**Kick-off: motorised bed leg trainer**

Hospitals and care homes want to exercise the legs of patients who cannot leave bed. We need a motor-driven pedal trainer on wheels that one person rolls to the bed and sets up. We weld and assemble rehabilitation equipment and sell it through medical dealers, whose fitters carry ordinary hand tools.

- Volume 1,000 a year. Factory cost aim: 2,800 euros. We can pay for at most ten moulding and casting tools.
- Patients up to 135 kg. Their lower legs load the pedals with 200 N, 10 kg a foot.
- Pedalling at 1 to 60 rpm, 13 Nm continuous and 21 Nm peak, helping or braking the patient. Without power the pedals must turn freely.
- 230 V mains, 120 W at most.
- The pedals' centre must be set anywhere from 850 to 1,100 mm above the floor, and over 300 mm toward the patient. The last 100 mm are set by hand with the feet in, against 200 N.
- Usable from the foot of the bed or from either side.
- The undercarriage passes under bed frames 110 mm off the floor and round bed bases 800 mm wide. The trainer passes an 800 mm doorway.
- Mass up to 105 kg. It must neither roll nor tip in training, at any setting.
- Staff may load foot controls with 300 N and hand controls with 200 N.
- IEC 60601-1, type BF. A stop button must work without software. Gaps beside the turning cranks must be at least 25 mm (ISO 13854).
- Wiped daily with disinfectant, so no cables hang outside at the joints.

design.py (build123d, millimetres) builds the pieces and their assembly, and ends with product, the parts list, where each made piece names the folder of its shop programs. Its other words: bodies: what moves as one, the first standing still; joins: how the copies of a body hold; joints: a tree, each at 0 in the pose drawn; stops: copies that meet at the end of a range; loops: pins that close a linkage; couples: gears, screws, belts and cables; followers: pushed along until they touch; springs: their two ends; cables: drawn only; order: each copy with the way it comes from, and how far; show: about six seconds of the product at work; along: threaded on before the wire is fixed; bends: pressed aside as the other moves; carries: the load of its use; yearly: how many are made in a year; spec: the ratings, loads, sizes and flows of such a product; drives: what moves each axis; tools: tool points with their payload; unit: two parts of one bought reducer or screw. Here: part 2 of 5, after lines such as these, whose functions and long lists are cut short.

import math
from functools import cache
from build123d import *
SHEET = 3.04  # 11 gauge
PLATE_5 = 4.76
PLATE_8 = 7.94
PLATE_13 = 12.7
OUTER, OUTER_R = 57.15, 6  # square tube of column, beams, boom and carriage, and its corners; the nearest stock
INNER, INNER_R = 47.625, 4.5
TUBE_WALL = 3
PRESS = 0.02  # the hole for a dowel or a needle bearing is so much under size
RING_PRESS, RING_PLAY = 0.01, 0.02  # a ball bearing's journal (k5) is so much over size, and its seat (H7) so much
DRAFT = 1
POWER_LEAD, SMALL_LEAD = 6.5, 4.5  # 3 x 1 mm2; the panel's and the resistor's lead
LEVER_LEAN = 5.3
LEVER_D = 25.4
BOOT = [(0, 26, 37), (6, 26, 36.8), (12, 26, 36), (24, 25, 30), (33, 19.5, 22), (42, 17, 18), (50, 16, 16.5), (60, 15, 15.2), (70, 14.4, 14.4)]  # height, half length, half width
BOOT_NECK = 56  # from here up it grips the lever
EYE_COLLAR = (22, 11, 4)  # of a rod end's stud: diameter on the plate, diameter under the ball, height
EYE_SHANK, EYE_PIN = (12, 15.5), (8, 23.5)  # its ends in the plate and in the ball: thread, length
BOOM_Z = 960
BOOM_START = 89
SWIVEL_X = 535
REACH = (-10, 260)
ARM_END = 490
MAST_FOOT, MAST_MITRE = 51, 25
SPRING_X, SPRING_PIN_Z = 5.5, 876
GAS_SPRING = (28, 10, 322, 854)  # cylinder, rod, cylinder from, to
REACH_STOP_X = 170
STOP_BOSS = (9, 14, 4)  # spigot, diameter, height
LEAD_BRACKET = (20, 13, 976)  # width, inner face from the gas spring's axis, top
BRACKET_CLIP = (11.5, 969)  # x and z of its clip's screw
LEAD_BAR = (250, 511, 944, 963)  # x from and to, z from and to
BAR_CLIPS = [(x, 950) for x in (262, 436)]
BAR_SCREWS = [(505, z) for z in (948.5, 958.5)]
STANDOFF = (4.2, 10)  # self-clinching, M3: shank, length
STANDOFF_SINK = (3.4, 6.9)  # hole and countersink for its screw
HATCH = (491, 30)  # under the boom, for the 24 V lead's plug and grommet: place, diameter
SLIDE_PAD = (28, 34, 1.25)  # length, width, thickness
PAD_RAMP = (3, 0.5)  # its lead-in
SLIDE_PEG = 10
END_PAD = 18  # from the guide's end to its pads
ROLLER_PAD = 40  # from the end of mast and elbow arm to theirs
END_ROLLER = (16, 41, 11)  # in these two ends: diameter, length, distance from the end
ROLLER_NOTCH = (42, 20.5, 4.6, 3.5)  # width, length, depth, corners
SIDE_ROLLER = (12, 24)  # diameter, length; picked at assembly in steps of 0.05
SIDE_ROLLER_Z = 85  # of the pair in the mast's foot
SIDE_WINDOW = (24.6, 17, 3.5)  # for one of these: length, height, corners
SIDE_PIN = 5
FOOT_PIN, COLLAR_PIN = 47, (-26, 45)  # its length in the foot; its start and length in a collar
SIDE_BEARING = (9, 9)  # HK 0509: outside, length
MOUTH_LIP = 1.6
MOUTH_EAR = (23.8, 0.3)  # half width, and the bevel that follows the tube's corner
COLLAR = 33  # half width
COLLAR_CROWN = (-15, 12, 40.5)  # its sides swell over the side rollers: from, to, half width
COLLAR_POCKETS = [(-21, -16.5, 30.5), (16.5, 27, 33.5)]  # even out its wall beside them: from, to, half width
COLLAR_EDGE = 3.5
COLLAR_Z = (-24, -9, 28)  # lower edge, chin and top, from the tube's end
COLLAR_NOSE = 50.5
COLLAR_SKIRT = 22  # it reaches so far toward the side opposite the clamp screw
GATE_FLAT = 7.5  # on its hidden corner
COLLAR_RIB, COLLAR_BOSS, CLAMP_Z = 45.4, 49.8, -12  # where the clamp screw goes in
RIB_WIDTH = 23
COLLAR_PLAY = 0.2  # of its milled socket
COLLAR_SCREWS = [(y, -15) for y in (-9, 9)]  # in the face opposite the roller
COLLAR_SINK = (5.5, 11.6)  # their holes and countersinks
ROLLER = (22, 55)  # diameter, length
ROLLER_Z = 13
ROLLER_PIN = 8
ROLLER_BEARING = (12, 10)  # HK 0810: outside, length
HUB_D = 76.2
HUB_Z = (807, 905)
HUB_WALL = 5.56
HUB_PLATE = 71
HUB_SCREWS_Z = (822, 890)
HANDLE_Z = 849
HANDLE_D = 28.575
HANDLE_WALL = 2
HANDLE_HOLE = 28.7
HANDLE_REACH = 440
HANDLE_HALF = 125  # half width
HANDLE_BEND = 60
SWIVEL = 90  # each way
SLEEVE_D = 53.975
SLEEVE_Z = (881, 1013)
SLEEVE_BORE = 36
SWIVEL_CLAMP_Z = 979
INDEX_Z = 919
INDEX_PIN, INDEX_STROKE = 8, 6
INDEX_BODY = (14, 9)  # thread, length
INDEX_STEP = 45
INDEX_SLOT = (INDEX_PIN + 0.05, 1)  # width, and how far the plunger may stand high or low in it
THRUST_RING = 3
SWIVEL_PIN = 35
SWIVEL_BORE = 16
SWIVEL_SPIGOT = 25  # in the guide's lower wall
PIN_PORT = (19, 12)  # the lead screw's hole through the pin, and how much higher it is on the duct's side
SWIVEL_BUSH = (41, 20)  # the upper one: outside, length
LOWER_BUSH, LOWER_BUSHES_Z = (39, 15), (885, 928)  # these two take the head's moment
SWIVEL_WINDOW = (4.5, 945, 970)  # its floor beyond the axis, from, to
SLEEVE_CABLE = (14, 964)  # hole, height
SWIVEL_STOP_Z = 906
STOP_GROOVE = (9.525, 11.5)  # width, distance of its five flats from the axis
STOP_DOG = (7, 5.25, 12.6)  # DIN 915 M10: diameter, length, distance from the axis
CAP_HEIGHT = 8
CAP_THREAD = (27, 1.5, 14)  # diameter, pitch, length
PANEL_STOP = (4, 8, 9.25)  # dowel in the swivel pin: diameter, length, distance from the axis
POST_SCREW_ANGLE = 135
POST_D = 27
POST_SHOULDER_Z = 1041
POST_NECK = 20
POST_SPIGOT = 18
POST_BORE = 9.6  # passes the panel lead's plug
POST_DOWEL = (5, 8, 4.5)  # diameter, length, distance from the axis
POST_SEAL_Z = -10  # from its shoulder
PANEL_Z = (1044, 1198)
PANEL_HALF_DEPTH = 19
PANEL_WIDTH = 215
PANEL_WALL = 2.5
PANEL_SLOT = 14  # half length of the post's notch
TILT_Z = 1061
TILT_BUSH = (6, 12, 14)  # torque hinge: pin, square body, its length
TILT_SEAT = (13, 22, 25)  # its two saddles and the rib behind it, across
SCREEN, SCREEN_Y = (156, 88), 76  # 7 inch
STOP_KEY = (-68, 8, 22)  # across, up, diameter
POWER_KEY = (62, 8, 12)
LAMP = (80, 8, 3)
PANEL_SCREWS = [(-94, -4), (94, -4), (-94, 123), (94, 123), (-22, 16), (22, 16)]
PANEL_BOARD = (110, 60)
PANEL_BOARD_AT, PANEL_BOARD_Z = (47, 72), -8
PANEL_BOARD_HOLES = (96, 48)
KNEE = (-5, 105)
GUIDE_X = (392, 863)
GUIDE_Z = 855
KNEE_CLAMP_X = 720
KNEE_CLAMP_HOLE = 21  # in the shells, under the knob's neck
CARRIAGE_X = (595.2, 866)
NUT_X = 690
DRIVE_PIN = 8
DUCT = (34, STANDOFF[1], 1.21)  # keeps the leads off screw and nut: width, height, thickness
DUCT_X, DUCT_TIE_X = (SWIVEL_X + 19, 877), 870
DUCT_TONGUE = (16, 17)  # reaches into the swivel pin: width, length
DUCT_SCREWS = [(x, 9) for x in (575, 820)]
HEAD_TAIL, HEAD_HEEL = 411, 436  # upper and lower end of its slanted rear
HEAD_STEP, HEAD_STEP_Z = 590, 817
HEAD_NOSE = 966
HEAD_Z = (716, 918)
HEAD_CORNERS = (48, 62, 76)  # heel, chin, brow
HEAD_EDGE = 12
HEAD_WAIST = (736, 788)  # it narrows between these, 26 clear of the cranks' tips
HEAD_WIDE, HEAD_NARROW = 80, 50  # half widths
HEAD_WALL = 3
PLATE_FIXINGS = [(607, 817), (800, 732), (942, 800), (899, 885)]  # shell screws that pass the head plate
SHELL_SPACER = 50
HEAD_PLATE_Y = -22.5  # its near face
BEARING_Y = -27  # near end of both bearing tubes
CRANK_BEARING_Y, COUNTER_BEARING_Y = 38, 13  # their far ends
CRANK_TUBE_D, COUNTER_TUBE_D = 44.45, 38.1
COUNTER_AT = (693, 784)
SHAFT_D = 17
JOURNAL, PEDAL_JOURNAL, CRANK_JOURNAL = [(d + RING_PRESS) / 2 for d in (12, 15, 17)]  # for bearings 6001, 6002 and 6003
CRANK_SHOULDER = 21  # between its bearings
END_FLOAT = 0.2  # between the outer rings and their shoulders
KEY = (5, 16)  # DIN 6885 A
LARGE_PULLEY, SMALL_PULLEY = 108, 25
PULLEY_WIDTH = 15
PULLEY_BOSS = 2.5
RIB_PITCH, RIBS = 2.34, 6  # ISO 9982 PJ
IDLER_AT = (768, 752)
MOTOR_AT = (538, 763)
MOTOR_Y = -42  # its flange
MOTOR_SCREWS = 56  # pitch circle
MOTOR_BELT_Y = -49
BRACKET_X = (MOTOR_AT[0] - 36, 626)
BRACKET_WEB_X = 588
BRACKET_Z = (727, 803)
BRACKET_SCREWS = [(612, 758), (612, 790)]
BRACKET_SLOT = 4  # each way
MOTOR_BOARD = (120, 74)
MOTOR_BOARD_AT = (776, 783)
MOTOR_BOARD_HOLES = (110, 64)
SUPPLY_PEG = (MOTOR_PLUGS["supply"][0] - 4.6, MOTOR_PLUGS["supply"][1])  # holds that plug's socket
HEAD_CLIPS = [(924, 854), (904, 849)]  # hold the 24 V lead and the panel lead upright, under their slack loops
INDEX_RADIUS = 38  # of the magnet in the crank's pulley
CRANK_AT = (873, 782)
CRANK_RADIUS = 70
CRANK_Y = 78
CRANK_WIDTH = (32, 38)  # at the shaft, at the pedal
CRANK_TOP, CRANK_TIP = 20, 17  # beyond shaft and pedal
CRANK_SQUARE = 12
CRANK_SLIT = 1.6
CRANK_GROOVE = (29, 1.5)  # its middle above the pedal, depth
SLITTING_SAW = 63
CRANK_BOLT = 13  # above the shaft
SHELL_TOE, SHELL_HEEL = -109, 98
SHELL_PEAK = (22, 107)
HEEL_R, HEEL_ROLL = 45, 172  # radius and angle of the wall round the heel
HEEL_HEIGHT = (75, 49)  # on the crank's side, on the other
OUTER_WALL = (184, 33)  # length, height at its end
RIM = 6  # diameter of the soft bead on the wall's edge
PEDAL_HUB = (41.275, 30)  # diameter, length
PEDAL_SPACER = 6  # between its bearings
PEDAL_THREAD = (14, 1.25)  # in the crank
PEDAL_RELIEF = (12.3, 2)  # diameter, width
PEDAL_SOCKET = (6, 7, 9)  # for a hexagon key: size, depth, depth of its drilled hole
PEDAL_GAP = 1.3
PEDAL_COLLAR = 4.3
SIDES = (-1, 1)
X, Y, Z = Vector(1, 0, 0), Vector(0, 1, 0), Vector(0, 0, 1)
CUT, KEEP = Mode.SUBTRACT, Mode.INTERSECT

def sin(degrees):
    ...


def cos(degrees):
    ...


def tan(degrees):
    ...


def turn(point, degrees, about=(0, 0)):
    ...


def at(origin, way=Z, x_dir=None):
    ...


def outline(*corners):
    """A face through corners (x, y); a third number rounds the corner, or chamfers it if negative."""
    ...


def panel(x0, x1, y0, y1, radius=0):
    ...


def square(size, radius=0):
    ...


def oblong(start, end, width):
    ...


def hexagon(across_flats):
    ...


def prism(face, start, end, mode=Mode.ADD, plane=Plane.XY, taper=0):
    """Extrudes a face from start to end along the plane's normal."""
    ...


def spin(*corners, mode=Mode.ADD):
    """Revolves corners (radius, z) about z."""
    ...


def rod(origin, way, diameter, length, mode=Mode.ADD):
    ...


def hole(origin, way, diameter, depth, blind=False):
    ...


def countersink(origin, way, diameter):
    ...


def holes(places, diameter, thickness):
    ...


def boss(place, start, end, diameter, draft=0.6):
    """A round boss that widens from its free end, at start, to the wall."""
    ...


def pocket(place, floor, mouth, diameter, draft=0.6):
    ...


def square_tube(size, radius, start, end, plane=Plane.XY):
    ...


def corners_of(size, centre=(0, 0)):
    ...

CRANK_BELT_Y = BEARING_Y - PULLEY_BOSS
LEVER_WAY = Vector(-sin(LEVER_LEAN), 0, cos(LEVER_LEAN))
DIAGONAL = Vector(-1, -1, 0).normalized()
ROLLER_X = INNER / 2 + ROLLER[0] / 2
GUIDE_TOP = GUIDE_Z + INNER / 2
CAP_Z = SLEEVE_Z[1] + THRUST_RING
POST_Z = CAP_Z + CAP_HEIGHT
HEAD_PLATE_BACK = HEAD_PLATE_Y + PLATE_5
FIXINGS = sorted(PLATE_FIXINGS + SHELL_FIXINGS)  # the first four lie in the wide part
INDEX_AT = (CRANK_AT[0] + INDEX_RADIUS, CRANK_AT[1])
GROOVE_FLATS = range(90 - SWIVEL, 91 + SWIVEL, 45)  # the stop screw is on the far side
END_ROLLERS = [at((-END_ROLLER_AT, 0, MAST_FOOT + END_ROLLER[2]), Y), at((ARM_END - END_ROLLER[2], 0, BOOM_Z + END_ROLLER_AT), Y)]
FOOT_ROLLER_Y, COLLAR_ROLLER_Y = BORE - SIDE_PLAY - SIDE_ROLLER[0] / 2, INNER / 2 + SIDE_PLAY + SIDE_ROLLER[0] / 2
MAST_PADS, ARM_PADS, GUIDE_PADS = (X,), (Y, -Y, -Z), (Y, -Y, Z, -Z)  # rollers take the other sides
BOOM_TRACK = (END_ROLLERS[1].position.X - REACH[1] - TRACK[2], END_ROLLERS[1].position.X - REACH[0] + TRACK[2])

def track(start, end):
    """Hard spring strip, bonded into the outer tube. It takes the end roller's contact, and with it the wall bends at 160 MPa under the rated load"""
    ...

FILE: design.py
def make_eye_stud():
    """Carries a rod end. Its fitted shank takes the shear and its wide collar the moment: drawn up to 20 kN it lifts at 65 Nm, and 3 kN in the rod give 30"""
    (foot, seat, height), shank, pin = EYE_COLLAR, EYE_SHANK[0] / 2 - 0.015, EYE_PIN[0] / 2 - 0.01
    with BuildPart() as part:
        spin((0, -EYE_SHANK[1]), (shank, -EYE_SHANK[1], -0.9), (shank, 0), (foot / 2, 0, -0.3), (foot / 2, 1.2), (seat / 2, height), (pin, height),
             (pin, height + EYE_PIN[1], -0.7), (0, height + EYE_PIN[1]))
    return part.part


def boot_body(inset, past=0):
    """Lofted along the lever's lean."""
    rows = [(z + past * ((k == len(BOOT) - 1) - (k == 0)), a - inset, b - inset) for k, (z, a, b) in enumerate(BOOT)]
    return Solid.make_loft([Wire(Edge.make_ellipse(a, b)).moved(Pos(-z * tan(LEVER_LEAN), 0, z)) if a > b else
                            Wire(Edge.make_ellipse(b + 1e-3, a)).moved(Pos(-z * tan(LEVER_LEAN), 0, z) * Rot(0, 0, 90)) for z, a, b in rows])


def make_boot():
    with BuildPart() as part:
        add(boot_body(0))
        add(boot_body(1.8, past=0.5).split(Plane.XY.offset(BOOT_NECK), Keep.BOTTOM), mode=CUT)
        hole(LEVER_WAY * (BOOT_NECK - 5), LEVER_WAY, LEVER_D - 1.3, 25)
    return part.part


# ---- Lift and reach: the overhang bears on two rollers, one in the collar and one in the inner tube's end ----
# The swivelled head's sideways moment bears on side rollers in the collar and in the mast's foot, which are still 100 apart at full lift.


def roller_notch(end, plane):
    """The plane lies in the wall's outer face, with x along the tube toward its end"""
    width, length, depth, radius = ROLLER_NOTCH
    prism(panel(end - length, end + length, -width / 2, width / 2, radius), 0, -depth, CUT, plane)


def make_mast():
    with BuildPart() as part:
        square_tube(INNER, INNER_R, MAST_FOOT, BOOM_Z + INNER)
        split(bisect_by=Plane((0, 0, BOOM_Z), z_dir=(-1, 0, -1)))
        split(bisect_by=Plane((-INNER / 2, 0, MAST_FOOT), z_dir=(-sin(MAST_MITRE), 0, cos(MAST_MITRE))))  # leaves the cable room
        hole((SPRING_X, -INNER / 2, SPRING_PIN_Z), Y, 8, INNER)
        roller_notch(-MAST_FOOT, Plane(X * -INNER / 2, x_dir=-Z, z_dir=-X))
        length, height, radius = SIDE_WINDOW
        prism(panel(-length / 2, length / 2, SIDE_ROLLER_Z - height / 2, SIDE_ROLLER_Z + height / 2, radius), -INNER / 2, INNER / 2, CUT, Plane.XZ)
        for s in SIDES:
            hole((-INNER / 2, s * FOOT_ROLLER_Y, SIDE_ROLLER_Z), X, SIDE_PIN - PRESS, INNER)
        hole(END_ROLLERS[0].position - Y * INNER / 2, Y, ROLLER_PIN - PRESS, INNER)
        for way in MAST_PADS:
            hole(way * (INNER / 2) + Z * (MAST_FOOT + ROLLER_PAD), -way, SLIDE_PEG, TUBE_WALL)
    return part.part


REACH_SLOT = (REACH_STOP_X + REACH[0] + 0.5, REACH_STOP_X + REACH[1] - 0.5, 7)  # from, to, width


def make_elbow_arm():
    with BuildPart() as part:
        square_tube(INNER, INNER_R, -INNER, ARM_END, Plane.YZ)
        split(bisect_by=Plane((0, 0, 0), z_dir=(1, 0, 1)))
        prism(oblong((REACH_SLOT[0], 0), (REACH_SLOT[1], 0), REACH_SLOT[2]), -INNER / 2, 0, CUT, Plane.XZ)  # stop slot
        roller_notch(ARM_END, Plane.XY.offset(INNER / 2))
        hole(END_ROLLERS[1].position - (0, INNER / 2, BOOM_Z), Y, ROLLER_PIN - PRESS, INNER)
        for way in ARM_PADS:
            hole(way * (INNER / 2) + X * (ARM_END - ROLLER_PAD), -way, SLIDE_PEG, TUBE_WALL)
    return part.part


def make_slide_pad():  # its peg is pressed into the inner tube's wall
    (length, width, thickness), (run, rise), peg = SLIDE_PAD, PAD_RAMP, SLIDE_PEG / 2 + 0.04
    end = length / 2
    with BuildPart() as part:
        prism(panel(-end, end, -width / 2, width / 2, 3), 0, thickness)
        prism(outline((-end, 0), (end, 0), (end, thickness - rise), (end - run, thickness), (run - end, thickness), (-end, thickness - rise)), -width, width, KEEP, Plane.XZ)
        spin((3.6, 0), (3.6, -2.8), (peg, -2.8, -0.4), (peg, 0))
    return part.part


def make_mouth_pad():  # its lip hooks over the outer tube's end, and its ears lie in the corners
    (length, width, thickness), (ear, bevel), flat = SLIDE_PAD, MOUTH_EAR, OUTER / 2 - OUTER_R - 0.1
    with BuildPart() as part:
        prism(outline((MOUTH_LIP, -ear), (MOUTH_LIP, ear), (-6, ear), (-6, width / 2), (-length, width / 2, 3), (-length, -width / 2, 3), (-6, -width / 2), (-6, -ear)), -thickness, 0)
        prism(outline((MOUTH_LIP, -thickness), (MOUTH_LIP, PAD_RAMP[1] - thickness), (MOUTH_LIP - PAD_RAMP[0], -thickness)), -ear, ear, CUT, Plane.XZ)
        for s in SIDES:
            prism(outline((s * flat, 0), (s * ear, 0), (s * ear, -bevel)), -6, 0, CUT, Plane.YZ)
        prism(panel(0, MOUTH_LIP, -ear, ear), 0, 2.8)
        for y, z in COLLAR_SCREWS:
            hole((z, y, 0), -Z, 6, thickness)  # their tips stand in here
    return part.part


def make_spring_pin():
    with BuildPart() as part:
        spin((0, 0), (4.01, 0, -0.5), (4.01, INNER - 0.6, -0.5), (0, INNER - 0.6))
    return part.part


def make_lead_bracket():
    """Clamped under the gas spring's eye. Its clip anchors the 24 V lead in the middle of the elbow, 18 clear of the mitre's edge"""
    (width, face, top), foot, t = LEAD_BRACKET, GAS_SPRING[3], SHEET
    with BuildPart() as part:
        prism(outline((-width / 2, foot), (face + t, foot, 2 * t), (face + t, top), (face, top), (face, foot + t, t), (-width / 2, foot + t)), -width / 2, width / 2, plane=Plane.YZ)
        hole((0, 0, foot), Z, 8.5, t)
        hole((0, face, SPRING_PIN_Z), Y, 9, t)
        hole((BRACKET_CLIP[0] - SPRING_X, face, BRACKET_CLIP[1]), Y, 3, t)
    return part.part


def make_lead_bar():
    """Screwed into the boom's end, it reaches back into the elbow arm and anchors the far end of the reach's coil there"""
    with BuildPart() as part:
        prism(panel(*LEAD_BAR, 3), 0, SHEET)
        holes(BAR_CLIPS, 3, SHEET)
        holes(BAR_SCREWS, STANDOFF[0], SHEET)
    return part.part


def collar_core():
    low, _, top = COLLAR_Z
    with BuildPart() as part:
        prism(square(OUTER - 1.6, OUTER_R), MOUTH_LIP, low - 1, taper=-1.4)
        prism(panel(-27.3, 27.3, -26, 26, OUTER_R), MOUTH_LIP, top - 3, taper=2)
        fillet(part.faces().sort_by(Axis.Z)[-1].edges(), 0.5)
        prism(square(INNER + 1.4, INNER_R), top + 1, top - 4, taper=-DRAFT)
        for_rollers = (-SIDE_WINDOW[0] / 2, SIDE_WINDOW[0] / 2, COLLAR_ROLLER_Y + SIDE_ROLLER[0] / 2 + 0.3)
        for start, end, half in (for_rollers, *COLLAR_POCKETS):
            with BuildPart():
                prism(panel(start, end, -half, half, 1.5), top - 6.5, low - 1, taper=-0.6)
                fillet(faces().sort_by(Axis.Z)[-1].edges(), 1.2)
    return part.part


GATE_ENDS = (GATE_FLAT - COLLAR + 3, COLLAR + 3), (-COLLAR, COLLAR - GATE_FLAT)


def collar_casting():
    """Die-cast cap of an outer tube, with the roller in its nose and the clamp screw across a corner; z = 0 is the tube's end."""
    (low, chin, top), (rear, front, wide), rib_side = COLLAR_Z, COLLAR_CROWN, RIB_WIDTH / 2
    side = [(rear, wide, 18), (front, wide, 100), (COLLAR_NOSE, COLLAR + 0.5, 4)]
    plan = outline((-COLLAR, -COLLAR, 15), *[(x, -y, *r) for x, y, *r in side], *side[::-1], *[(*end, 5) for end in GATE_ENDS])
    rib = outline(*[(*turn(c[:2], 225), *c[2:]) for c in ((30, -rib_side), (COLLAR_RIB, -rib_side, 5), (COLLAR_RIB, rib_side, 5), (30, rib_side))])
    with BuildPart() as part:
        prism(plan, 0, top, taper=DRAFT)
        fillet(part.faces().sort_by(Axis.Z)[-1].edges(), COLLAR_EDGE)
        prism(plan, 0, low - 1, taper=DRAFT)
        prism(outline((-COLLAR - 1, low), (-12, low, 10), (14, chin, 20), (COLLAR_NOSE + 0.1, chin, 8.5), (COLLAR_NOSE + 0.1, top + 0.2, 24), (-COLLAR - 1, top + 0.2)), -wide - 1, wide + 1, KEEP, Plane.XZ)
        prism(outline((COLLAR_SKIRT, chin, 4), (wide + 1, chin), (wide + 1, low - 1), (COLLAR_SKIRT - 4, low - 1)), -COLLAR - 1, COLLAR, CUT, Plane.YZ)
        prism(rib, 0, low, taper=DRAFT)
        with Locations(at(Z * CLAMP_Z + DIAGONAL * COLLAR_BOSS, -DIAGONAL)):
            Cone(6.6, 6.75, 8, align=(Align.CENTER, Align.CENTER, Align.MIN))
            Cone(3.2, 2.9, 13, align=(Align.CENTER, Align.CENTER, Align.MIN), mode=CUT)  # cored for the thread
        add(collar_core(), mode=CUT)
        prism(panel(20, COLLAR_NOSE + 5, -ROLLER[1] / 2 - 0.3, ROLLER[1] / 2 + 0.3), MOUTH_LIP, top + 1, CUT, taper=-0.6)
        prism(panel(31.7, COLLAR_NOSE - 4.5, -ROLLER[1] / 2 - 0.3, ROLLER[1] / 2 + 0.3, 1.5), MOUTH_LIP, chin + 4, CUT, taper=3)
    return part.part


COLLAR_IN_DIE = -45  # its boss lies along -x, the way that the die's slide draws


def collar_socket():
    """Milled without draft; the face opposite the roller lies on the tube."""
    half = (OUTER + COLLAR_PLAY) / 2
    return panel(-OUTER / 2, OUTER / 2 + COLLAR_PLAY, -half, half, OUTER_R).moved(Rot(0, 0, COLLAR_IN_DIE))


COLLAR_BACK = COLLAR + COLLAR_SCREWS[0][1] * tan(DRAFT)  # where the heads of its screws lie
COLLAR_HOLES = [Vector(*turn((-COLLAR_BACK, y), COLLAR_IN_DIE), z) for y, z in COLLAR_SCREWS]
COLLAR_INWARD = Vector(*turn((1, 0), COLLAR_IN_DIE))


def make_collar():
    with BuildPart() as part:
        add(collar_casting(), rotation=(0, 0, COLLAR_IN_DIE))
        prism(collar_socket(), MOUTH_LIP, COLLAR_Z[0] - 1, CUT)
        hole((*turn((ROLLER_X, -COLLAR_CROWN[2]), COLLAR_IN_DIE), ROLLER_Z), turn((0, 1), COLLAR_IN_DIE), ROLLER_PIN - PRESS, 2 * COLLAR_CROWN[2])
        for s in SIDES:
            hole((*turn((-COLLAR, s * COLLAR_ROLLER_Y), COLLAR_IN_DIE), ROLLER_Z), COLLAR_INWARD, SIDE_PIN - PRESS, COLLAR + sum(COLLAR_PIN) + 0.5, blind=True)
        hole((-COLLAR_BOSS, 0, CLAMP_Z), X, 8, 19)
        for place in COLLAR_HOLES:
            hole(place - COLLAR_INWARD, COLLAR_INWARD, COLLAR_SINK[0], 7)
            countersink(place - COLLAR_INWARD * 0.2, COLLAR_INWARD, COLLAR_SINK[1])
    return part.part


def roller(diameter, length, bearing=ROLLER_BEARING):
    bore = (bearing[0] - PRESS) / 2  # N6
    with BuildPart() as part:
        spin(*[(r, s * length / 2, -0.5) for r, s in ((bore, -1), (diameter / 2, -1), (diameter / 2, 1), (bore, 1))])
    return part.part


def make_roller():
    return roller(*ROLLER)


def make_end_roller():
    return roller(*END_ROLLER[:2])


def make_side_roller():
    return roller(*SIDE_ROLLER, SIDE_BEARING)


def make_handle_hub():
    r, (low, high) = HUB_D / 2, [z - HANDLE_Z for z in HUB_Z]
    with BuildPart() as part:
        spin((HUB_PLATE / 2, low), (r, low, 2.5), (r, high, 2.5), (HUB_PLATE / 2, high), (HUB_PLATE / 2, high - SHEET), (r - HUB_WALL, high - SHEET), (r - HUB_WALL, low + SHEET), (HUB_PLATE / 2, low + SHEET))
        hole((0, -r, 0), Y, HANDLE_HOLE, HUB_D)
        for z in HUB_SCREWS_Z:
            hole((0, r, z - HANDLE_Z), -Y, 5, 2 * HUB_WALL)
    return part.part


def make_hub_plate():
    with BuildPart() as part:
        rod((0, 0, 0), Z, HUB_PLATE - 0.2, SHEET)
        prism(square(INNER + 1, INNER_R), 0, SHEET, CUT)
    return part.part


HANDLE_START = HUB_D / 2 - 7


def make_handle_bow():
    """Half of the handle's loop."""
    with BuildPart() as part:
        with BuildLine() as path:
            FilletPolyline((0, HANDLE_START), (0, HANDLE_HALF), (-HANDLE_REACH, HANDLE_HALF), (-HANDLE_REACH, 0), radius=HANDLE_BEND)
        with BuildSketch(Plane((0, HANDLE_START, 0), z_dir=Y)):
            Circle(HANDLE_D / 2)
            Circle(HANDLE_D / 2 - HANDLE_WALL, mode=CUT)
        sweep(path=path.line)
    return part.part


BOOM_END = SWIVEL_X - 9


def make_boom():
    with BuildPart() as part:
        square_tube(OUTER, OUTER_R, BOOM_START, BOOM_END, Plane.YZ)
        hole((SWIVEL_X, 0, -OUTER / 2), Z, SLEEVE_D, OUTER)
        corner = Vector(0, 1, 1).normalized()
        hole(X * (BOOM_START - CLAMP_Z) + corner * 40, -corner, 9, 12)
        hole((REACH_STOP_X, OUTER / 2, 0), -Y, STOP_BOSS[0], TUBE_WALL)
        hole((HATCH[0], 0, -OUTER / 2), Z, HATCH[1], TUBE_WALL)
        for y, z in COLLAR_SCREWS:
            hole((BOOM_START - z, y, OUTER / 2), -Z, 5, TUBE_WALL)
        for x, z in BAR_SCREWS:
            hole((x, OUTER / 2, z - BOOM_Z), -Y, STANDOFF_SINK[0], TUBE_WALL)
            countersink((x, OUTER / 2, z - BOOM_Z), -Y, STANDOFF_SINK[1])
    return part.part


def make_boom_track():
    return track(*BOOM_TRACK)


def make_stop_boss():  # gives the reach stop its thread
    spigot, diameter, height = STOP_BOSS
    with BuildPart() as part:
        spin((3, -2.5), (spigot / 2 - 0.05, -2.5, -0.3), (spigot / 2 - 0.05, 0), (diameter / 2, 0), (diameter / 2, height, -0.8), (3, height))
    return part.part


# ---- Swivel ----


def make_sleeve():
    (low, high), r, bore = [z - BOOM_Z for z in SLEEVE_Z], SLEEVE_D / 2, SLEEVE_BORE / 2
    seat, lower_seat, upper = SWIVEL_BUSH[0] / 2, LOWER_BUSH[0] / 2, high - SWIVEL_BUSH[1]
    lower, middle = [z - BOOM_Z for z in LOWER_BUSHES_Z]
    with BuildPart() as part:
        spin((23, low), (r, low, -0.5), (r, high, -0.5), (seat, high, -0.5), (seat, upper), (lower_seat + 0.25, upper), (lower_seat + 0.25, middle + LOWER_BUSH[1] + 1), (lower_seat, middle + LOWER_BUSH[1]),
             (lower_seat, middle), (bore, middle), (bore, lower + LOWER_BUSH[1]), (lower_seat, lower + LOWER_BUSH[1]), (lower_seat, lower, -0.5), (23, lower))
        hole((r, 0, SWIVEL_CLAMP_Z - BOOM_Z), -X, 8, 12)
        hole((r, 0, INDEX_Z - BOOM_Z), -X, INDEX_BODY[0], 12)
        hole((0, r, SWIVEL_STOP_Z - BOOM_Z), -Y, 10, 12)
        hole((-r, 0, SLEEVE_CABLE[1] - BOOM_Z), X, SLEEVE_CABLE[0], 12)  # cable way
    return part.part


def groove_flat(angle):
    """Ends of one flat of the stop groove; the first and the last end where the screw's dog meets them."""
    short = (STOP_GROOVE[0] - STOP_DOG[0]) / 2 - 0.05
    return short if angle == GROOVE_FLATS[0] else -6, -short if angle == GROOVE_FLATS[-1] else 6


def on_pin(z, angle):
    return Plane(Z * (z - GUIDE_TOP), x_dir=turn((0, 1), angle), z_dir=turn((1, 0), angle))


INDEX_ANGLES = range(-SWIVEL, SWIVEL + 1, INDEX_STEP)
INDEX_FLOOR = SWIVEL_PIN / 2 - INDEX_STROKE
POST_DOWEL_Z = -CAP_HEIGHT - CAP_THREAD[2] - POST_DOWEL[0] / 2 - 0.3


def swivel_pin_blank():
    r, bore, spigot, top = SWIVEL_PIN / 2 - 0.02, SWIVEL_BORE / 2, SWIVEL_SPIGOT / 2 - 0.1, CAP_Z - GUIDE_TOP
    low, high = LOWER_BUSHES_Z[0] + LOWER_BUSH[1] + 0.5 - GUIDE_TOP, LOWER_BUSHES_Z[1] - 0.5 - GUIDE_TOP  # relieved between the lower bushes, so that no burr meets them
    with BuildPart() as part:
        spin((bore, -INNER, -0.5), (spigot, -INNER, -1.5), (spigot, TUBE_WALL - INNER), (r, TUBE_WALL - INNER, -0.5), (r, low), (r - 0.3, low), (r - 0.3, high), (r, high), (r, top, -0.8),
             (CAP_THREAD[0] / 2, top), (CAP_THREAD[0] / 2, top - 18), (12.75, top - 18), (12.75, top - 26), (bore, top - 26, -1))
    return part.part


def make_swivel_pin():
    """It passes through the guide and is welded to both walls, which take the head's moment in their planes. Hollow for the leads.
    Its window is more than half a turn wide, so the 24 V lead enters on the axis, touches no edge, and only twists"""
    r, (floor, low, high), (port, rise), (slot, play) = SWIVEL_PIN / 2 - 0.02, SWIVEL_WINDOW, PIN_PORT, INDEX_SLOT
    with BuildPart() as part:
        add(swivel_pin_blank())
        prism(panel(-r - 1, floor, -r - 1, r + 1), low - GUIDE_TOP, high - GUIDE_TOP, CUT)
        hole((-r, 0, POST_Z + POST_DOWEL_Z - GUIDE_TOP), X, PANEL_STOP[0] - PRESS, 6)  # for the panel's stop
        hole((-r, 0, -INNER / 2), X, port, SWIVEL_PIN)
        prism(oblong((0, -INNER / 2), (0, rise - INNER / 2), port), 0, r, CUT, Plane.YZ)
        for angle in INDEX_ANGLES:
            prism(oblong((0, -play), (0, play), slot), INDEX_FLOOR, r + 1, CUT, on_pin(INDEX_Z, angle))
        for angle in GROOVE_FLATS:
            start, end = groove_flat(angle)
            prism(oblong((start, 0), (end, 0), STOP_GROOVE[0]), STOP_GROOVE[1], r + 1, CUT, on_pin(SWIVEL_STOP_Z, angle))
    return part.part


def make_thrust_ring():
    with BuildPart() as part:
        spin((SWIVEL_PIN / 2 + 0.15, 0), (SLEEVE_D / 2 - 0.5, 0), (SLEEVE_D / 2 - 0.5, THRUST_RING), (SWIVEL_PIN / 2 + 0.15, THRUST_RING))
    return part.part


POST_SCREW_WAY = Vector(*turn((1, 0), POST_SCREW_ANGLE))


def make_cap():
    """Screwed into the swivel pin, it carries the head on the thrust ring and bears the panel's post."""
    d, _, length = CAP_THREAD
    with BuildPart() as part:
        spin((POST_SPIGOT / 2, -length, -0.5), (d / 2, -length, -0.8), (d / 2, -3), (d / 2 - 1.1, -3), (d / 2 - 1.1, 0), (SLEEVE_D / 2, 0, -0.3), (SLEEVE_D / 2, CAP_HEIGHT, 1.5), (POST_SPIGOT / 2, CAP_HEIGHT, -1))
        hole(POST_SCREW_WAY * SLEEVE_D / 2 + Z * CAP_HEIGHT / 2, -POST_SCREW_WAY, 5, SLEEVE_D / 2)  # for the friction screw
        for s in SIDES:
            hole((0, s * 20, CAP_HEIGHT), -Z, 4, 4, blind=True)  # for a pin spanner
    return part.part


POST_END_Z = POST_DOWEL_Z - 5.5


def make_post():
    r, shoulder, top = POST_SPIGOT / 2 - 0.03, POST_SHOULDER_Z - POST_Z, TILT_Z + 9 - POST_Z
    with BuildPart() as part:
        spin((POST_BORE / 2, POST_END_Z, -1), (r, POST_END_Z, -0.8), (r, POST_SEAL_Z - 1), (7.75, POST_SEAL_Z - 1), (7.75, POST_SEAL_Z + 1), (r, POST_SEAL_Z + 1), (r, 0),
             (POST_D / 2, 0, -0.3), (POST_D / 2, shoulder, 1.5), (POST_NECK / 2, shoulder), (POST_NECK / 2, top, -0.5), (POST_BORE / 2, top, -1))
        hole((r, 0, POST_DOWEL_Z), -X, POST_DOWEL[0] - PRESS, 7)
        hole((0, -POST_NECK / 2, TILT_Z - POST_Z), Y, TILT_BUSH[0] - PRESS, POST_NECK)
    return part.part


# ---- Panel: x across, y up from the tilt axis, z toward the patient ----


def panel_body(inset, side):
    with BuildPart() as part:
        prism(panel(inset - PANEL_WIDTH / 2, PANEL_WIDTH / 2 - inset, PANEL_Z[0] - TILT_Z + inset, PANEL_Z[1] - TILT_Z - inset, 14 - inset), 0, side * (PANEL_HALF_DEPTH - inset), taper=DRAFT)
        fillet(part.faces().sort_by(Axis.Z)[-1 if side > 0 else 0].edges(), 9 - inset)
    return part.part


def post_notch(side):
    """Its end stops the tilt."""
    with BuildPart() as part:
        prism(panel(-POST_NECK / 2 - 0.7, POST_NECK / 2 + 0.7, -22, -6), side * PANEL_SLOT, -side, taper=-DRAFT)
    return part.part


def usb_notch():  # for a USB Mini-B plug
    with BuildPart() as part:
        prism(panel(PANEL_WIDTH / 2 - 6, PANEL_WIDTH / 2 + 2, PANEL_BOARD_AT[1] - 6.5, PANEL_BOARD_AT[1] + 6.5), PANEL_BOARD_Z - 0.8, 1, taper=-DRAFT)
    return part.part


def panel_half(side):
    """The shell, with the saddles that hold the torque hinges' square bodies."""
    with BuildPart() as part:
        add(panel_body(0, side))
        add(panel_body(PANEL_WALL, side), mode=CUT)
        for x in (s * x for s in SIDES for x in TILT_SEAT):
            prism(panel(x - 0.7, x + 0.7, -8.5, 8), 0, side * (PANEL_HALF_DEPTH - 1.5), taper=-0.6)
        prism(panel(-TILT_SEAT[1] - 1.5, TILT_SEAT[1] + 1.5, -TILT_BUSH[1] / 2, TILT_BUSH[1] / 2), side * TILT_BUSH[1] / 2, -side, CUT, taper=-0.5)
        add(post_notch(side), mode=CUT)
    return part.part


def make_panel_front():
    with BuildPart() as part:
        add(panel_half(1))
        for place in PANEL_SCREWS:
            boss(place, 0, PANEL_HALF_DEPTH - 1.5, 5.8)
            pocket(place, 15.5, 0, 2.1)
        prism(panel(-SCREEN[0] / 2, SCREEN[0] / 2, SCREEN_Y - SCREEN[1] / 2, SCREEN_Y + SCREEN[1] / 2, 2), PANEL_HALF_DEPTH - 3, PANEL_HALF_DEPTH, CUT)
        for x, y, diameter in (STOP_KEY, POWER_KEY, LAMP):
            hole((x, y, PANEL_HALF_DEPTH), -Z, diameter + 0.1, 3)
    return part.part


def make_panel_back():
    with BuildPart() as part:
        add(panel_half(-1))
        for place in PANEL_SCREWS:
            boss(place, 0, 1.5 - PANEL_HALF_DEPTH, 10)
            pocket(place, -2.5, -PANEL_HALF_DEPTH - 1, 6.2)
            hole((*place, 0), -Z, 3.2, 3)
        for place in corners_of(PANEL_BOARD_HOLES, PANEL_BOARD_AT):
            boss(place, PANEL_BOARD_Z, 1.5 - PANEL_HALF_DEPTH, 5.8)
            pocket(place, PANEL_BOARD_Z - 8.6, PANEL_BOARD_Z, 2.25)
        add(usb_notch(), mode=CUT)
    return part.part


def board(size, hole_pattern):
    with BuildPart() as part:
        prism(panel(-size[0] / 2, size[0] / 2, -size[1] / 2, size[1] / 2), 0, 1.6)
        holes(corners_of(hole_pattern), 3.2, 1.6)
    return part.part


def make_panel_board():
    return board(PANEL_BOARD, PANEL_BOARD_HOLES)


# ---- Knee slide ----

DRIVE_PINS_X = (NUT_X - 9, NUT_X + 9)
KNEE_SLOT = (DRIVE_PINS_X[0] + KNEE[0] + 0.1, DRIVE_PINS_X[1] + KNEE[1] - 0.1, DRIVE_PIN + 0.4)  # from, to, width


def make_guide():
    with BuildPart() as part:
        square_tube(INNER, INNER_R, GUIDE_X[0] + PLATE_8, GUIDE_X[1], Plane.YZ)
        hole((SWIVEL_X, 0, INNER / 2), -Z, SWIVEL_PIN, TUBE_WALL)
        hole((SWIVEL_X, 0, -INNER / 2), Z, SWIVEL_SPIGOT, TUBE_WALL)
        for place in DUCT_SCREWS:
            hole((*place, INNER / 2), -Z, STANDOFF_SINK[0], TUBE_WALL)
            countersink((*place, INNER / 2), -Z, STANDOFF_SINK[1])
        prism(oblong((KNEE_SLOT[0], 0), (KNEE_SLOT[1], 0), KNEE_SLOT[2]), -INNER / 2, 0, CUT, Plane.XZ)  # for the nut's drive pins
        for way in GUIDE_PADS:
            hole(way * (INNER / 2) + X * (GUIDE_X[1] - END_PAD), -way, SLIDE_PEG, TUBE_WALL)
    return part.part


TIE_HOLES = [(DUCT_TIE_X, s * (POWER_LEAD + SMALL_LEAD + 1.5) / 2) for s in SIDES]

def duct_tongue():
    width, length = DUCT_TONGUE
    return outline((DUCT_X[0], -width / 2), (DUCT_X[0], width / 2), (DUCT_X[0] - length, width / 2, 4), (DUCT_X[0] - length, -width / 2, 4))


def make_cable_duct():
    """An open channel. The leads are laid in it with their plugs on, and it is slid in and screwed up under the guide's ceiling; z = 0 is its underside"""
    half, (_, height, t) = DUCT[0] / 2, DUCT
    with BuildPart() as part:
        prism(outline((-half, height), (-half, 0, 2 * t), (half, 0, 2 * t), (half, height), (half - t, height), (half - t, t, t), (t - half, t, t), (t - half, height)), *DUCT_X, plane=Plane.YZ)
        prism(duct_tongue(), 0, t)
        holes(TIE_HOLES, 3.2, t)
        holes(DUCT_SCREWS, STANDOFF[0], t)
    return part.part


def make_guide_end():
    with BuildPart() as part:
        prism(square(INNER + 1, INNER_R), 0, PLATE_8)
        holes([(0, 0)], 12, PLATE_8)
    return part.part


def make_carriage():
    with BuildPart() as part:
        square_tube(OUTER, OUTER_R, *CARRIAGE_X, Plane.YZ)
        hole((KNEE_CLAMP_X, 0, OUTER / 2), -Z, 12, TUBE_WALL)
        hole((*DUCT_SCREWS[1], OUTER / 2), -Z, 9, TUBE_WALL)  # the duct's front screw comes out here
        for x in DRIVE_PINS_X:
            hole((x, OUTER / 2, 0), -Y, DRIVE_PIN + 0.1, TUBE_WALL)
    return part.part


def make_clamp_boss():
    with BuildPart() as part:
        spin((4, -2.5), (5.95, -2.5, -0.3), (5.95, 0), (9.5, 0), (9.5, 18, -0.5), (4, 18))
    return part.part


# ---- Head ----


def make_head_plate():
    top = GUIDE_Z - OUTER / 2
    with BuildPart() as part:
        prism(outline((598, top), (598, 724, 5), (905, 724, 30), (953, 775, 30), (953, 815, 20), (914, 897, 14), (884, 897, 10), (CARRIAGE_X[1] + 10, top, 5)), 0, PLATE_5)
        holes([CRANK_AT], CRANK_TUBE_D + 0.2, PLATE_5)
        holes([COUNTER_AT], COUNTER_TUBE_D + 0.2, PLATE_5)
        holes(PLATE_FIXINGS, 4.5, PLATE_5)
        holes(BRACKET_SCREWS, 5, PLATE_5)
        holes([INDEX_AT], 8, PLATE_5)
        holes(corners_of(MOTOR_BOARD_HOLES, MOTOR_BOARD_AT) + HEAD_CLIPS, 3, PLATE_5)
        prism(oblong((IDLER_AT[0], IDLER_AT[1] - 16), (IDLER_AT[0], IDLER_AT[1] + 12), 8.4), 0, PLATE_5, CUT)
    return part.part


def make_head_cheek():
    """Holds the crank tube's far end to the carriage, so that neither plate is bent by the pedals"""
    top, (x, z) = GUIDE_Z + OUTER / 2 - OUTER_R - 2, CRANK_AT
    with BuildPart() as part:
        prism(outline((800, top, 5), (CARRIAGE_X[1] - 2, top, 10), (x + 29, z + 12, 30), (x + 29, z - 30, 26), (x - 31, z - 30, 26), (x - 31, 823, 15), (800, 836, 5)), 0, PLATE_5)
        holes([CRANK_AT], CRANK_TUBE_D + 0.2, PLATE_5)
    return part.part


def bearing_tube(diameter, length, seat, width):
    """The outer rings slide into it and are set in retaining compound."""
    r, s, width = diameter / 2, (seat + RING_PLAY) / 2, width + END_FLOAT / 2
    with BuildPart() as part:
        spin((s, 0, -0.5), (r, 0, -0.5), (r, length, -0.5), (s, length, -0.5), (s, length - width), (s - 2, length - width), (s - 2, width), (s, width))
    return part.part


def make_crank_tube():  # for two 6003 bearings
    return bearing_tube(CRANK_TUBE_D, CRANK_BEARING_Y - BEARING_Y, 35, 10)


def make_counter_tube():  # for two 6001 bearings
    return bearing_tube(COUNTER_TUBE_D, COUNTER_BEARING_Y - BEARING_Y, 28, 8)


def ribs(diameter, start):
    """Grooves for a PJ belt (ISO 9982), rising in z."""
    r, first = diameter / 2, start + (PULLEY_WIDTH - (RIBS - 1) * RIB_PITCH) / 2
    return [(r - depth, first + k * RIB_PITCH + u) for k in range(RIBS) for u, depth in ((-0.95, 0), (-0.25, 1.92), (0.25, 1.92), (0.95, 0))]


def clip_groove(radius, root, start):
    """For a DIN 471 circlip, rising in z."""
    return [(radius, start), (root / 2, start), (root / 2, start + 1.1), (radius, start + 1.1)]


def keyway(z):
    prism(oblong((0, z - (KEY[1] - KEY[0]) / 2), (0, z + (KEY[1] - KEY[0]) / 2), KEY[0]), SHAFT_D / 2 - 3, SHAFT_D, CUT, Plane.YZ)


CRANK_KEY_Z, COUNTER_KEY_Z, SHAFT_END = -CRANK_BELT_Y + 6, -MOTOR_BELT_Y + 6, CRANK_Y + PLATE_13 - 0.5


def make_crankshaft():
    """Along z, with the pulley's end up. Only the journals grip, and each bearing stops on the shoulder; the cranks sit on its squares."""
    r, free, shoulder, width = CRANK_JOURNAL, SHAFT_D / 2 - 0.01, CRANK_SHOULDER / 2, BEARINGS[6003][3]
    far, near = -CRANK_BEARING_Y, -BEARING_Y
    with BuildPart() as part:
        spin((0, -SHAFT_END), (8, -SHAFT_END, -0.5), (8, -CRANK_Y), (free, 0.5 - CRANK_Y), *clip_groove(free, 16.2, far - 1.1), (r, far + 0.5), (r, far + width), (shoulder, far + width, -0.3),
             (shoulder, near - width, -0.3), (r, near - width), (r, near - 0.5), (free, near), *clip_groove(free, 16.2, PULLEY_WIDTH - CRANK_BELT_Y),
             (free, CRANK_Y - 0.5), (8, CRANK_Y), (8, SHAFT_END, -0.5), (0, SHAFT_END))
        keyway(CRANK_KEY_Z)
        for s in SIDES:
            prism(square(30) - square(CRANK_SQUARE - 0.04).moved(Rot(0, 0, 45)), s * CRANK_Y, s * SHAFT_END, CUT)
    return part.part


def make_countershaft():  # with the small pulley of the second stage
    seat, end = -MOTOR_BELT_Y - PULLEY_BOSS, PULLEY_WIDTH - MOTOR_BELT_Y
    relief = (BEARINGS[6001][3] + 2 - COUNTER_BEARING_Y, -BEARING_Y - BEARINGS[6001][3] - 2)  # between its journals
    with BuildPart() as part:
        spin((0, -COUNTER_BEARING_Y - 3.5), (JOURNAL, -COUNTER_BEARING_Y - 3.5, -0.5), *clip_groove(JOURNAL, 11.5, -COUNTER_BEARING_Y - 1.1),
             (JOURNAL, relief[0]), (5.85, relief[0]), (5.85, relief[1]), (JOURNAL, relief[1]), (JOURNAL, -BEARING_Y), (8, -BEARING_Y), (8, -CRANK_BELT_Y),
             (SMALL_PULLEY / 2, -CRANK_BELT_Y), *ribs(SMALL_PULLEY, -CRANK_BELT_Y), (SMALL_PULLEY / 2, seat, -0.3), (SHAFT_D / 2, seat), *clip_groove(SHAFT_D / 2, 16.2, end), (SHAFT_D / 2, end + 3.5, -0.5), (0, end + 3.5))
        keyway(COUNTER_KEY_Z)
    return part.part


def make_large_pulley():
    r, bore = LARGE_PULLEY / 2, SHAFT_D / 2 + 0.01
    with BuildPart() as part:
        spin((bore, -PULLEY_BOSS, -0.3), (11.3, -PULLEY_BOSS), (11.3, -1.5), (15, -1.5), (15, 0), (r, 0), *ribs(LARGE_PULLEY, 0), (r, PULLEY_WIDTH), (bore, PULLEY_WIDTH, -0.3))
        prism(panel(0, SHAFT_D / 2 + 2.3, -KEY[0] / 2, KEY[0] / 2), -PULLEY_BOSS, PULLEY_WIDTH, CUT)
        holes([turn((33, 0), 60 * k) for k in range(6)], 22, PULLEY_WIDTH)
        hole((0, INDEX_RADIUS, 0), Z, 6, 3, blind=True)  # for the index magnet
    return part.part


def make_motor_pulley():
    r, end = SMALL_PULLEY / 2, PULLEY_WIDTH + 7
    with BuildPart() as part:
        spin((5.01, 0, -0.3), (r, 0), *ribs(SMALL_PULLEY, 0), (r, end, -0.3), (5.01, end, -0.3))
        hole((r, 0, PULLEY_WIDTH + 3.2), -X, 4, r)
    return part.part


MOTOR_HOLES = [turn((MOTOR_AT[0] + MOTOR_SCREWS / 2, MOTOR_AT[1]), 45 + 90 * k, MOTOR_AT) for k in range(4)]


def make_motor_bracket():
    """Its slots tension the first belt; z is the distance to the near side"""
    t, foot, flange, web = SHEET, -HEAD_PLATE_Y, -MOTOR_Y, BRACKET_WEB_X
    with BuildPart() as part:
        prism(outline((BRACKET_X[1], foot), (BRACKET_X[1], foot + t), (web + t, foot + t, t), (web + t, flange + t, 2 * t), (BRACKET_X[0], flange + t), (BRACKET_X[0], flange), (web, flange, t), (web, foot, 2 * t)),
              -BRACKET_Z[1], -BRACKET_Z[0], plane=Plane.XZ)
        holes([MOTOR_AT], 25.2, flange + t)
        holes(MOTOR_HOLES, 5.5, flange + t)
        for x, y in BRACKET_SCREWS:
            prism(oblong((x - BRACKET_SLOT, y), (x + BRACKET_SLOT, y), 5.5), foot, foot + t, CUT)
    return part.part


def make_motor_board():
    with BuildPart() as part:
        add(board(MOTOR_BOARD, MOTOR_BOARD_HOLES))
        holes([SUPPLY_PEG], 3, 1.6)
    return part.part


def head_profile(inset, stepped=True):
    slant = math.degrees(math.atan2(HEAD_HEEL - HEAD_TAIL, HEAD_STEP_Z - HEAD_Z[0]))
    rear = lambda z: HEAD_HEEL - (z - HEAD_Z[0]) * tan(slant) + inset / cos(slant)
    low, high, nose = HEAD_Z[0] + inset, HEAD_Z[1] - inset, HEAD_NOSE - inset
    corners = [(rear(low), low, HEAD_CORNERS[0] - inset), (nose, low, HEAD_CORNERS[1] - inset), (nose, high, HEAD_CORNERS[2] - inset)]
    step = [(HEAD_STEP + inset, high), (HEAD_STEP + inset, HEAD_STEP_Z - inset, 3 + inset), (rear(HEAD_STEP_Z - inset), HEAD_STEP_Z - inset)]
    return outline(*corners, *(step if stepped else [(rear(high), high, 25 - inset)]))


@cache
def head_body(inset):
    """Half of the head: the side view in x and y, wide behind and narrow between the cranks in z."""
    (start, end), rise = HEAD_WAIST, HEAD_WIDE - HEAD_NARROW
    radius = ((end - start) ** 2 + rise**2) / (4 * rise)
    angle = math.degrees(math.asin((end - start) / 2 / radius))
    wide, narrow = HEAD_WIDE - inset, HEAD_NARROW - inset
    plan = outline((350, -1), (1000, -1), (1000, narrow), (end - (radius + inset) * tan(angle / 2), narrow, radius + inset), (start + (radius - inset) * tan(angle / 2), wide, radius - inset), (350, wide))
    with BuildPart() as part:
        prism(head_profile(inset, stepped=False), 0, HEAD_WIDE + 1, taper=DRAFT)
        prism(plan, -1000, -600, KEEP, Plane.XZ)
        fillet([e for e in part.edges() if e.bounding_box().min.Z > narrow - 0.1 and not (e.geom_type == GeomType.LINE and abs(e.tangent_at(0).Y) > 0.99 and start - 1 < e.center().X < end + 1)], HEAD_EDGE - inset)
        prism(panel(300, HEAD_STEP + inset, HEAD_STEP_Z - inset, 1000, 3 + inset), 0, HEAD_WIDE + 1, CUT, taper=-DRAFT)
    return part.part


def head_side(x):
    return HEAD_WIDE if x < HEAD_WAIST[0] else HEAD_NARROW


def near_spacer(place):
    """Length of the spacer from the near shell's boss to the head plate."""
    return head_side(place[0]) - 12.5 + HEAD_PLATE_Y


def spacer_start(place):
    return HEAD_PLATE_BACK if place in PLATE_FIXINGS else HEAD_PLATE_Y


def head_seam(outer, inner, start, end, mode):
    prism(head_profile(outer) - head_profile(inner), start, end, mode)


def head_openings():
    """For the guide, the clamp screw and the crankshaft."""
    with BuildPart() as part:
        prism(panel(HEAD_STEP - 6, HEAD_STEP + 6, GUIDE_Z - INNER / 2 - 0.7, GUIDE_Z + INNER / 2 + 0.7), INNER / 2 + 0.7, -5, taper=-DRAFT)
        rod((KNEE_CLAMP_X, HEAD_Z[1] + 1, 0), -Y, KNEE_CLAMP_HOLE, 6)
        prism(panel(KNEE_CLAMP_X - KNEE_CLAMP_HOLE / 2, KNEE_CLAMP_X + KNEE_CLAMP_HOLE / 2, HEAD_Z[1] - 5, HEAD_Z[1] + 1), -5, 0)
        rod((*CRANK_AT, HEAD_NARROW - 4), Z, SHAFT_D + 1.5, 4.5)
    return part.part


def head_half():
    with BuildPart() as part:
        add(head_body(0))
        prism(panel(HEAD_STEP - 3, HEAD_STEP + 2, GUIDE_Z - OUTER / 2, GUIDE_Z + OUTER / 2), 0, OUTER / 2, taper=DRAFT)  # rim round the guide
        add(head_body(HEAD_WALL), mode=CUT)
    return part.part


def make_near_shell():
    with BuildPart() as part:
        add(head_half())
        head_seam(1.6, HEAD_WALL - 0.1, -2.5, 0, Mode.ADD)  # tongue
        for place in FIXINGS:
            end, wall = near_spacer(place) - HEAD_PLATE_Y, head_side(place[0])
            boss(place, end, wall - 1.5, 9)
            hole((*place, end), Z, 4.8, wall - HEAD_WALL - end)  # for an insert
        add(head_openings(), mode=CUT)
    return part.part


def make_far_shell():
    with BuildPart() as part:
        add(head_half())
        head_seam(1.4, HEAD_WALL + 1, 0, 2.8, CUT)  # rebate
        for place in FIXINGS:
            end = spacer_start(place) + SHELL_SPACER
            boss(place, end, head_side(place[0]) - 1.5, 12.6)
            pocket(place, end + 3, HEAD_WIDE + 1, 8.6)
            hole((*place, end), Z, 4.5, 3)
        add(head_openings(), mode=CUT)
        mirror(about=Plane.XY, mode=Mode.REPLACE)
    return part.part


# ---- Cranks and foot shells ----


def crank_outline():
    a, b = CRANK_WIDTH[0] / 2, CRANK_WIDTH[1] / 2
    half = [(a, CRANK_TOP, 2), (a, -22, 6), (b, -28, 6), (b, -CRANK_RADIUS - CRANK_TIP, 3)]
    return outline(*half, *[(-x, y, r) for x, y, r in half[::-1]])


GROOVE_SAW = (CRANK_GROOVE[0] - CRANK_RADIUS, PLATE_13 - CRANK_GROOVE[1] + SLITTING_SAW / 2)  # y and z of the saw's axis


def make_crank():
    """A bolt draws its slit end shut on the square; the pedal's axle is screwed into the other."""
    a = CRANK_WIDTH[0] / 2
    with BuildPart() as part:
        prism(crank_outline(), 0, PLATE_13)
        prism(square(CRANK_SQUARE).moved(Rot(0, 0, 45)), 0, PLATE_13, CUT)
        prism(panel(-CRANK_SLIT / 2, CRANK_SLIT / 2, 0, CRANK_TOP), 0, PLATE_13, CUT)
        hole((-a, CRANK_BOLT, PLATE_13 / 2), X, 6.4, 2 * a)
        holes([(0, -CRANK_RADIUS)], PEDAL_THREAD[0], PLATE_13)
        hole((-CRANK_SLIT / 2, *GROOVE_SAW), X, SLITTING_SAW, CRANK_SLIT)
    return part.part


PEDAL_BEARINGS = 18 + PEDAL_SPACER


def pedal_axle_blank():
    r, (neck, relief), end = PEDAL_THREAD[0] / 2, PEDAL_RELIEF, PEDAL_COLLAR + PEDAL_BEARINGS
    with BuildPart() as part:
        spin((0, -PLATE_13), (r, -PLATE_13, -0.8), (r, -relief), (neck / 2, -relief), (neck / 2, 0), (10, 0, -0.3), (10, PEDAL_COLLAR, -0.3), (PEDAL_JOURNAL, PEDAL_COLLAR),
             *clip_groove(PEDAL_JOURNAL, 14.3, end), (PEDAL_JOURNAL, end + 2.4, -0.3), (0, end + 2.4))
    return part.part


def make_pedal_axle():
    """z = 0 is the crank's outer face. Tightened to 35 Nm with thread locker, its collar bears with 14 kN and lifts at 52 Nm, twice the peak pedal force's moment"""
    key, depth, drilled = PEDAL_SOCKET
    with BuildPart() as part:
        add(pedal_axle_blank())
        hole((0, 0, -PLATE_13), Z, key, drilled, blind=True)
        prism(hexagon(key + 0.1), -PLATE_13, depth - PLATE_13, CUT)
    return part.part


def make_pedal_hub():  # for two 6002 bearings, which slide in, and a DIN 472 circlip
    r, length, first, seat = PEDAL_HUB[0] / 2, PEDAL_HUB[1], PEDAL_COLLAR - PEDAL_GAP, (BEARINGS[6002][2] + RING_PLAY) / 2
    with BuildPart() as part:
        spin((seat, 0, -0.4), (r, 0, -0.5), (r, length), (14, length), (14, first + PEDAL_BEARINGS), (seat, first + PEDAL_BEARINGS), (seat, first), (16.85, first), (16.85, first - 1.5), (seat, first - 1.5))
    return part.part


def inner_wall_corners():
    return [(SHELL_HEEL, 0), (SHELL_HEEL, HEEL_HEIGHT[0]), (*SHELL_PEAK, 62), (SHELL_TOE + 2, 22, 18), (SHELL_TOE, 0)]


def outer_wall_corners():
    return [(0, 0), (0, HEEL_HEIGHT[1]), (OUTER_WALL[0] - 4, OUTER_WALL[1], 24), (OUTER_WALL[0], 0)]


def make_far_shell_wall():
    """One strip, rolled round the heel: high on the crank's side, low on the other. z = 0 is the sole's underside."""
    centre = Vector(SHELL_HEEL, HEEL_R, 0)
    radial = lambda angle: Vector(sin(angle), -cos(angle), 0)
    ramp = []
    for k in range(-1, 10):
        angle, height = HEEL_ROLL * k / 8, HEEL_HEIGHT[0] + (HEEL_HEIGHT[1] - HEEL_HEIGHT[0]) * k / 8
        ramp.append(Wire.make_polygon([centre + radial(angle) * r + Z * z for r, z in ((HEEL_R - 8, height), (HEEL_R + 5, height), (HEEL_R + 5, 100), (HEEL_R - 8, 100))]))
    outer_side = Plane(centre + radial(HEEL_ROLL) * HEEL_R, x_dir=Z.cross(radial(HEEL_ROLL)), z_dir=radial(HEEL_ROLL))
    with BuildPart() as part:
        revolve(Plane.YZ.offset(SHELL_HEEL) * panel(0, SHEET, 0, HEEL_HEIGHT[0] + 5), Axis(centre, Z), HEEL_ROLL)
        add(Solid.make_loft(ramp), mode=CUT)
        prism(outline(*inner_wall_corners()), -SHEET, 0, plane=Plane.XZ)
        prism(outline(*outer_wall_corners()), -SHEET, 0, plane=outer_side)
    return part.part


def make_near_shell_wall():
    with BuildPart() as part:
        add(make_far_shell_wall())
        mirror(about=Plane.XZ, mode=Mode.REPLACE)
    return part.part


def wall_edge():
    """Places along the upper edge of the far shell's wall, each with the angle through which the wall has turned there."""
    def place(along, z, angle):
        return Vector(*turn((SHELL_HEEL + along, SHEET / 2), angle, (SHELL_HEEL, HEEL_R)), z), angle

    def flat_side(corners, start, angle):
        edge = Wire([e for e in outline(*corners).edges() if e.center().Y > 1 and abs(e.center().X - start) > 1])
        steps = round(edge.length / 9)
        points = sorted((edge @ (k / steps) for k in range(steps + 1)), key=lambda p: p.X)
        return [place(p.X - start, p.Y, angle) for p in points if p.Y > RIM - 1 and abs(p.X - start) > 1]

    heel = [place(0, HEEL_HEIGHT[0] + (HEEL_HEIGHT[1] - HEEL_HEIGHT[0]) * k / 14, HEEL_ROLL * k / 14) for k in range(15)]
    return flat_side(inner_wall_corners(), SHELL_HEEL, 0) + heel + flat_side(outer_wall_corners(), 0, HEEL_ROLL)


def make_far_shell_rim():
    """A soft bead, pushed over the wall's edge, on which the heel and the ankle lie."""
    places, angles = zip(*wall_edge())
    with BuildPart() as part:
        for before, place, after, angle in zip(places[:1] + places, places, places[1:] + places[-1:], angles):
            across, along = Vector(*turn((0, 1), angle)), after - before
            with BuildSketch(Plane(place, x_dir=across, z_dir=along - across * along.dot(across))):
                Circle(RIM / 2)
                Rectangle(SHEET, RIM, align=(Align.CENTER, Align.MAX), mode=CUT)
        loft()
    return part.part


def make_near_shell_rim():
    with BuildPart() as part:
        add(make_far_shell_rim())
        mirror(about=Plane.XZ, mode=Mode.REPLACE)
    return part.part
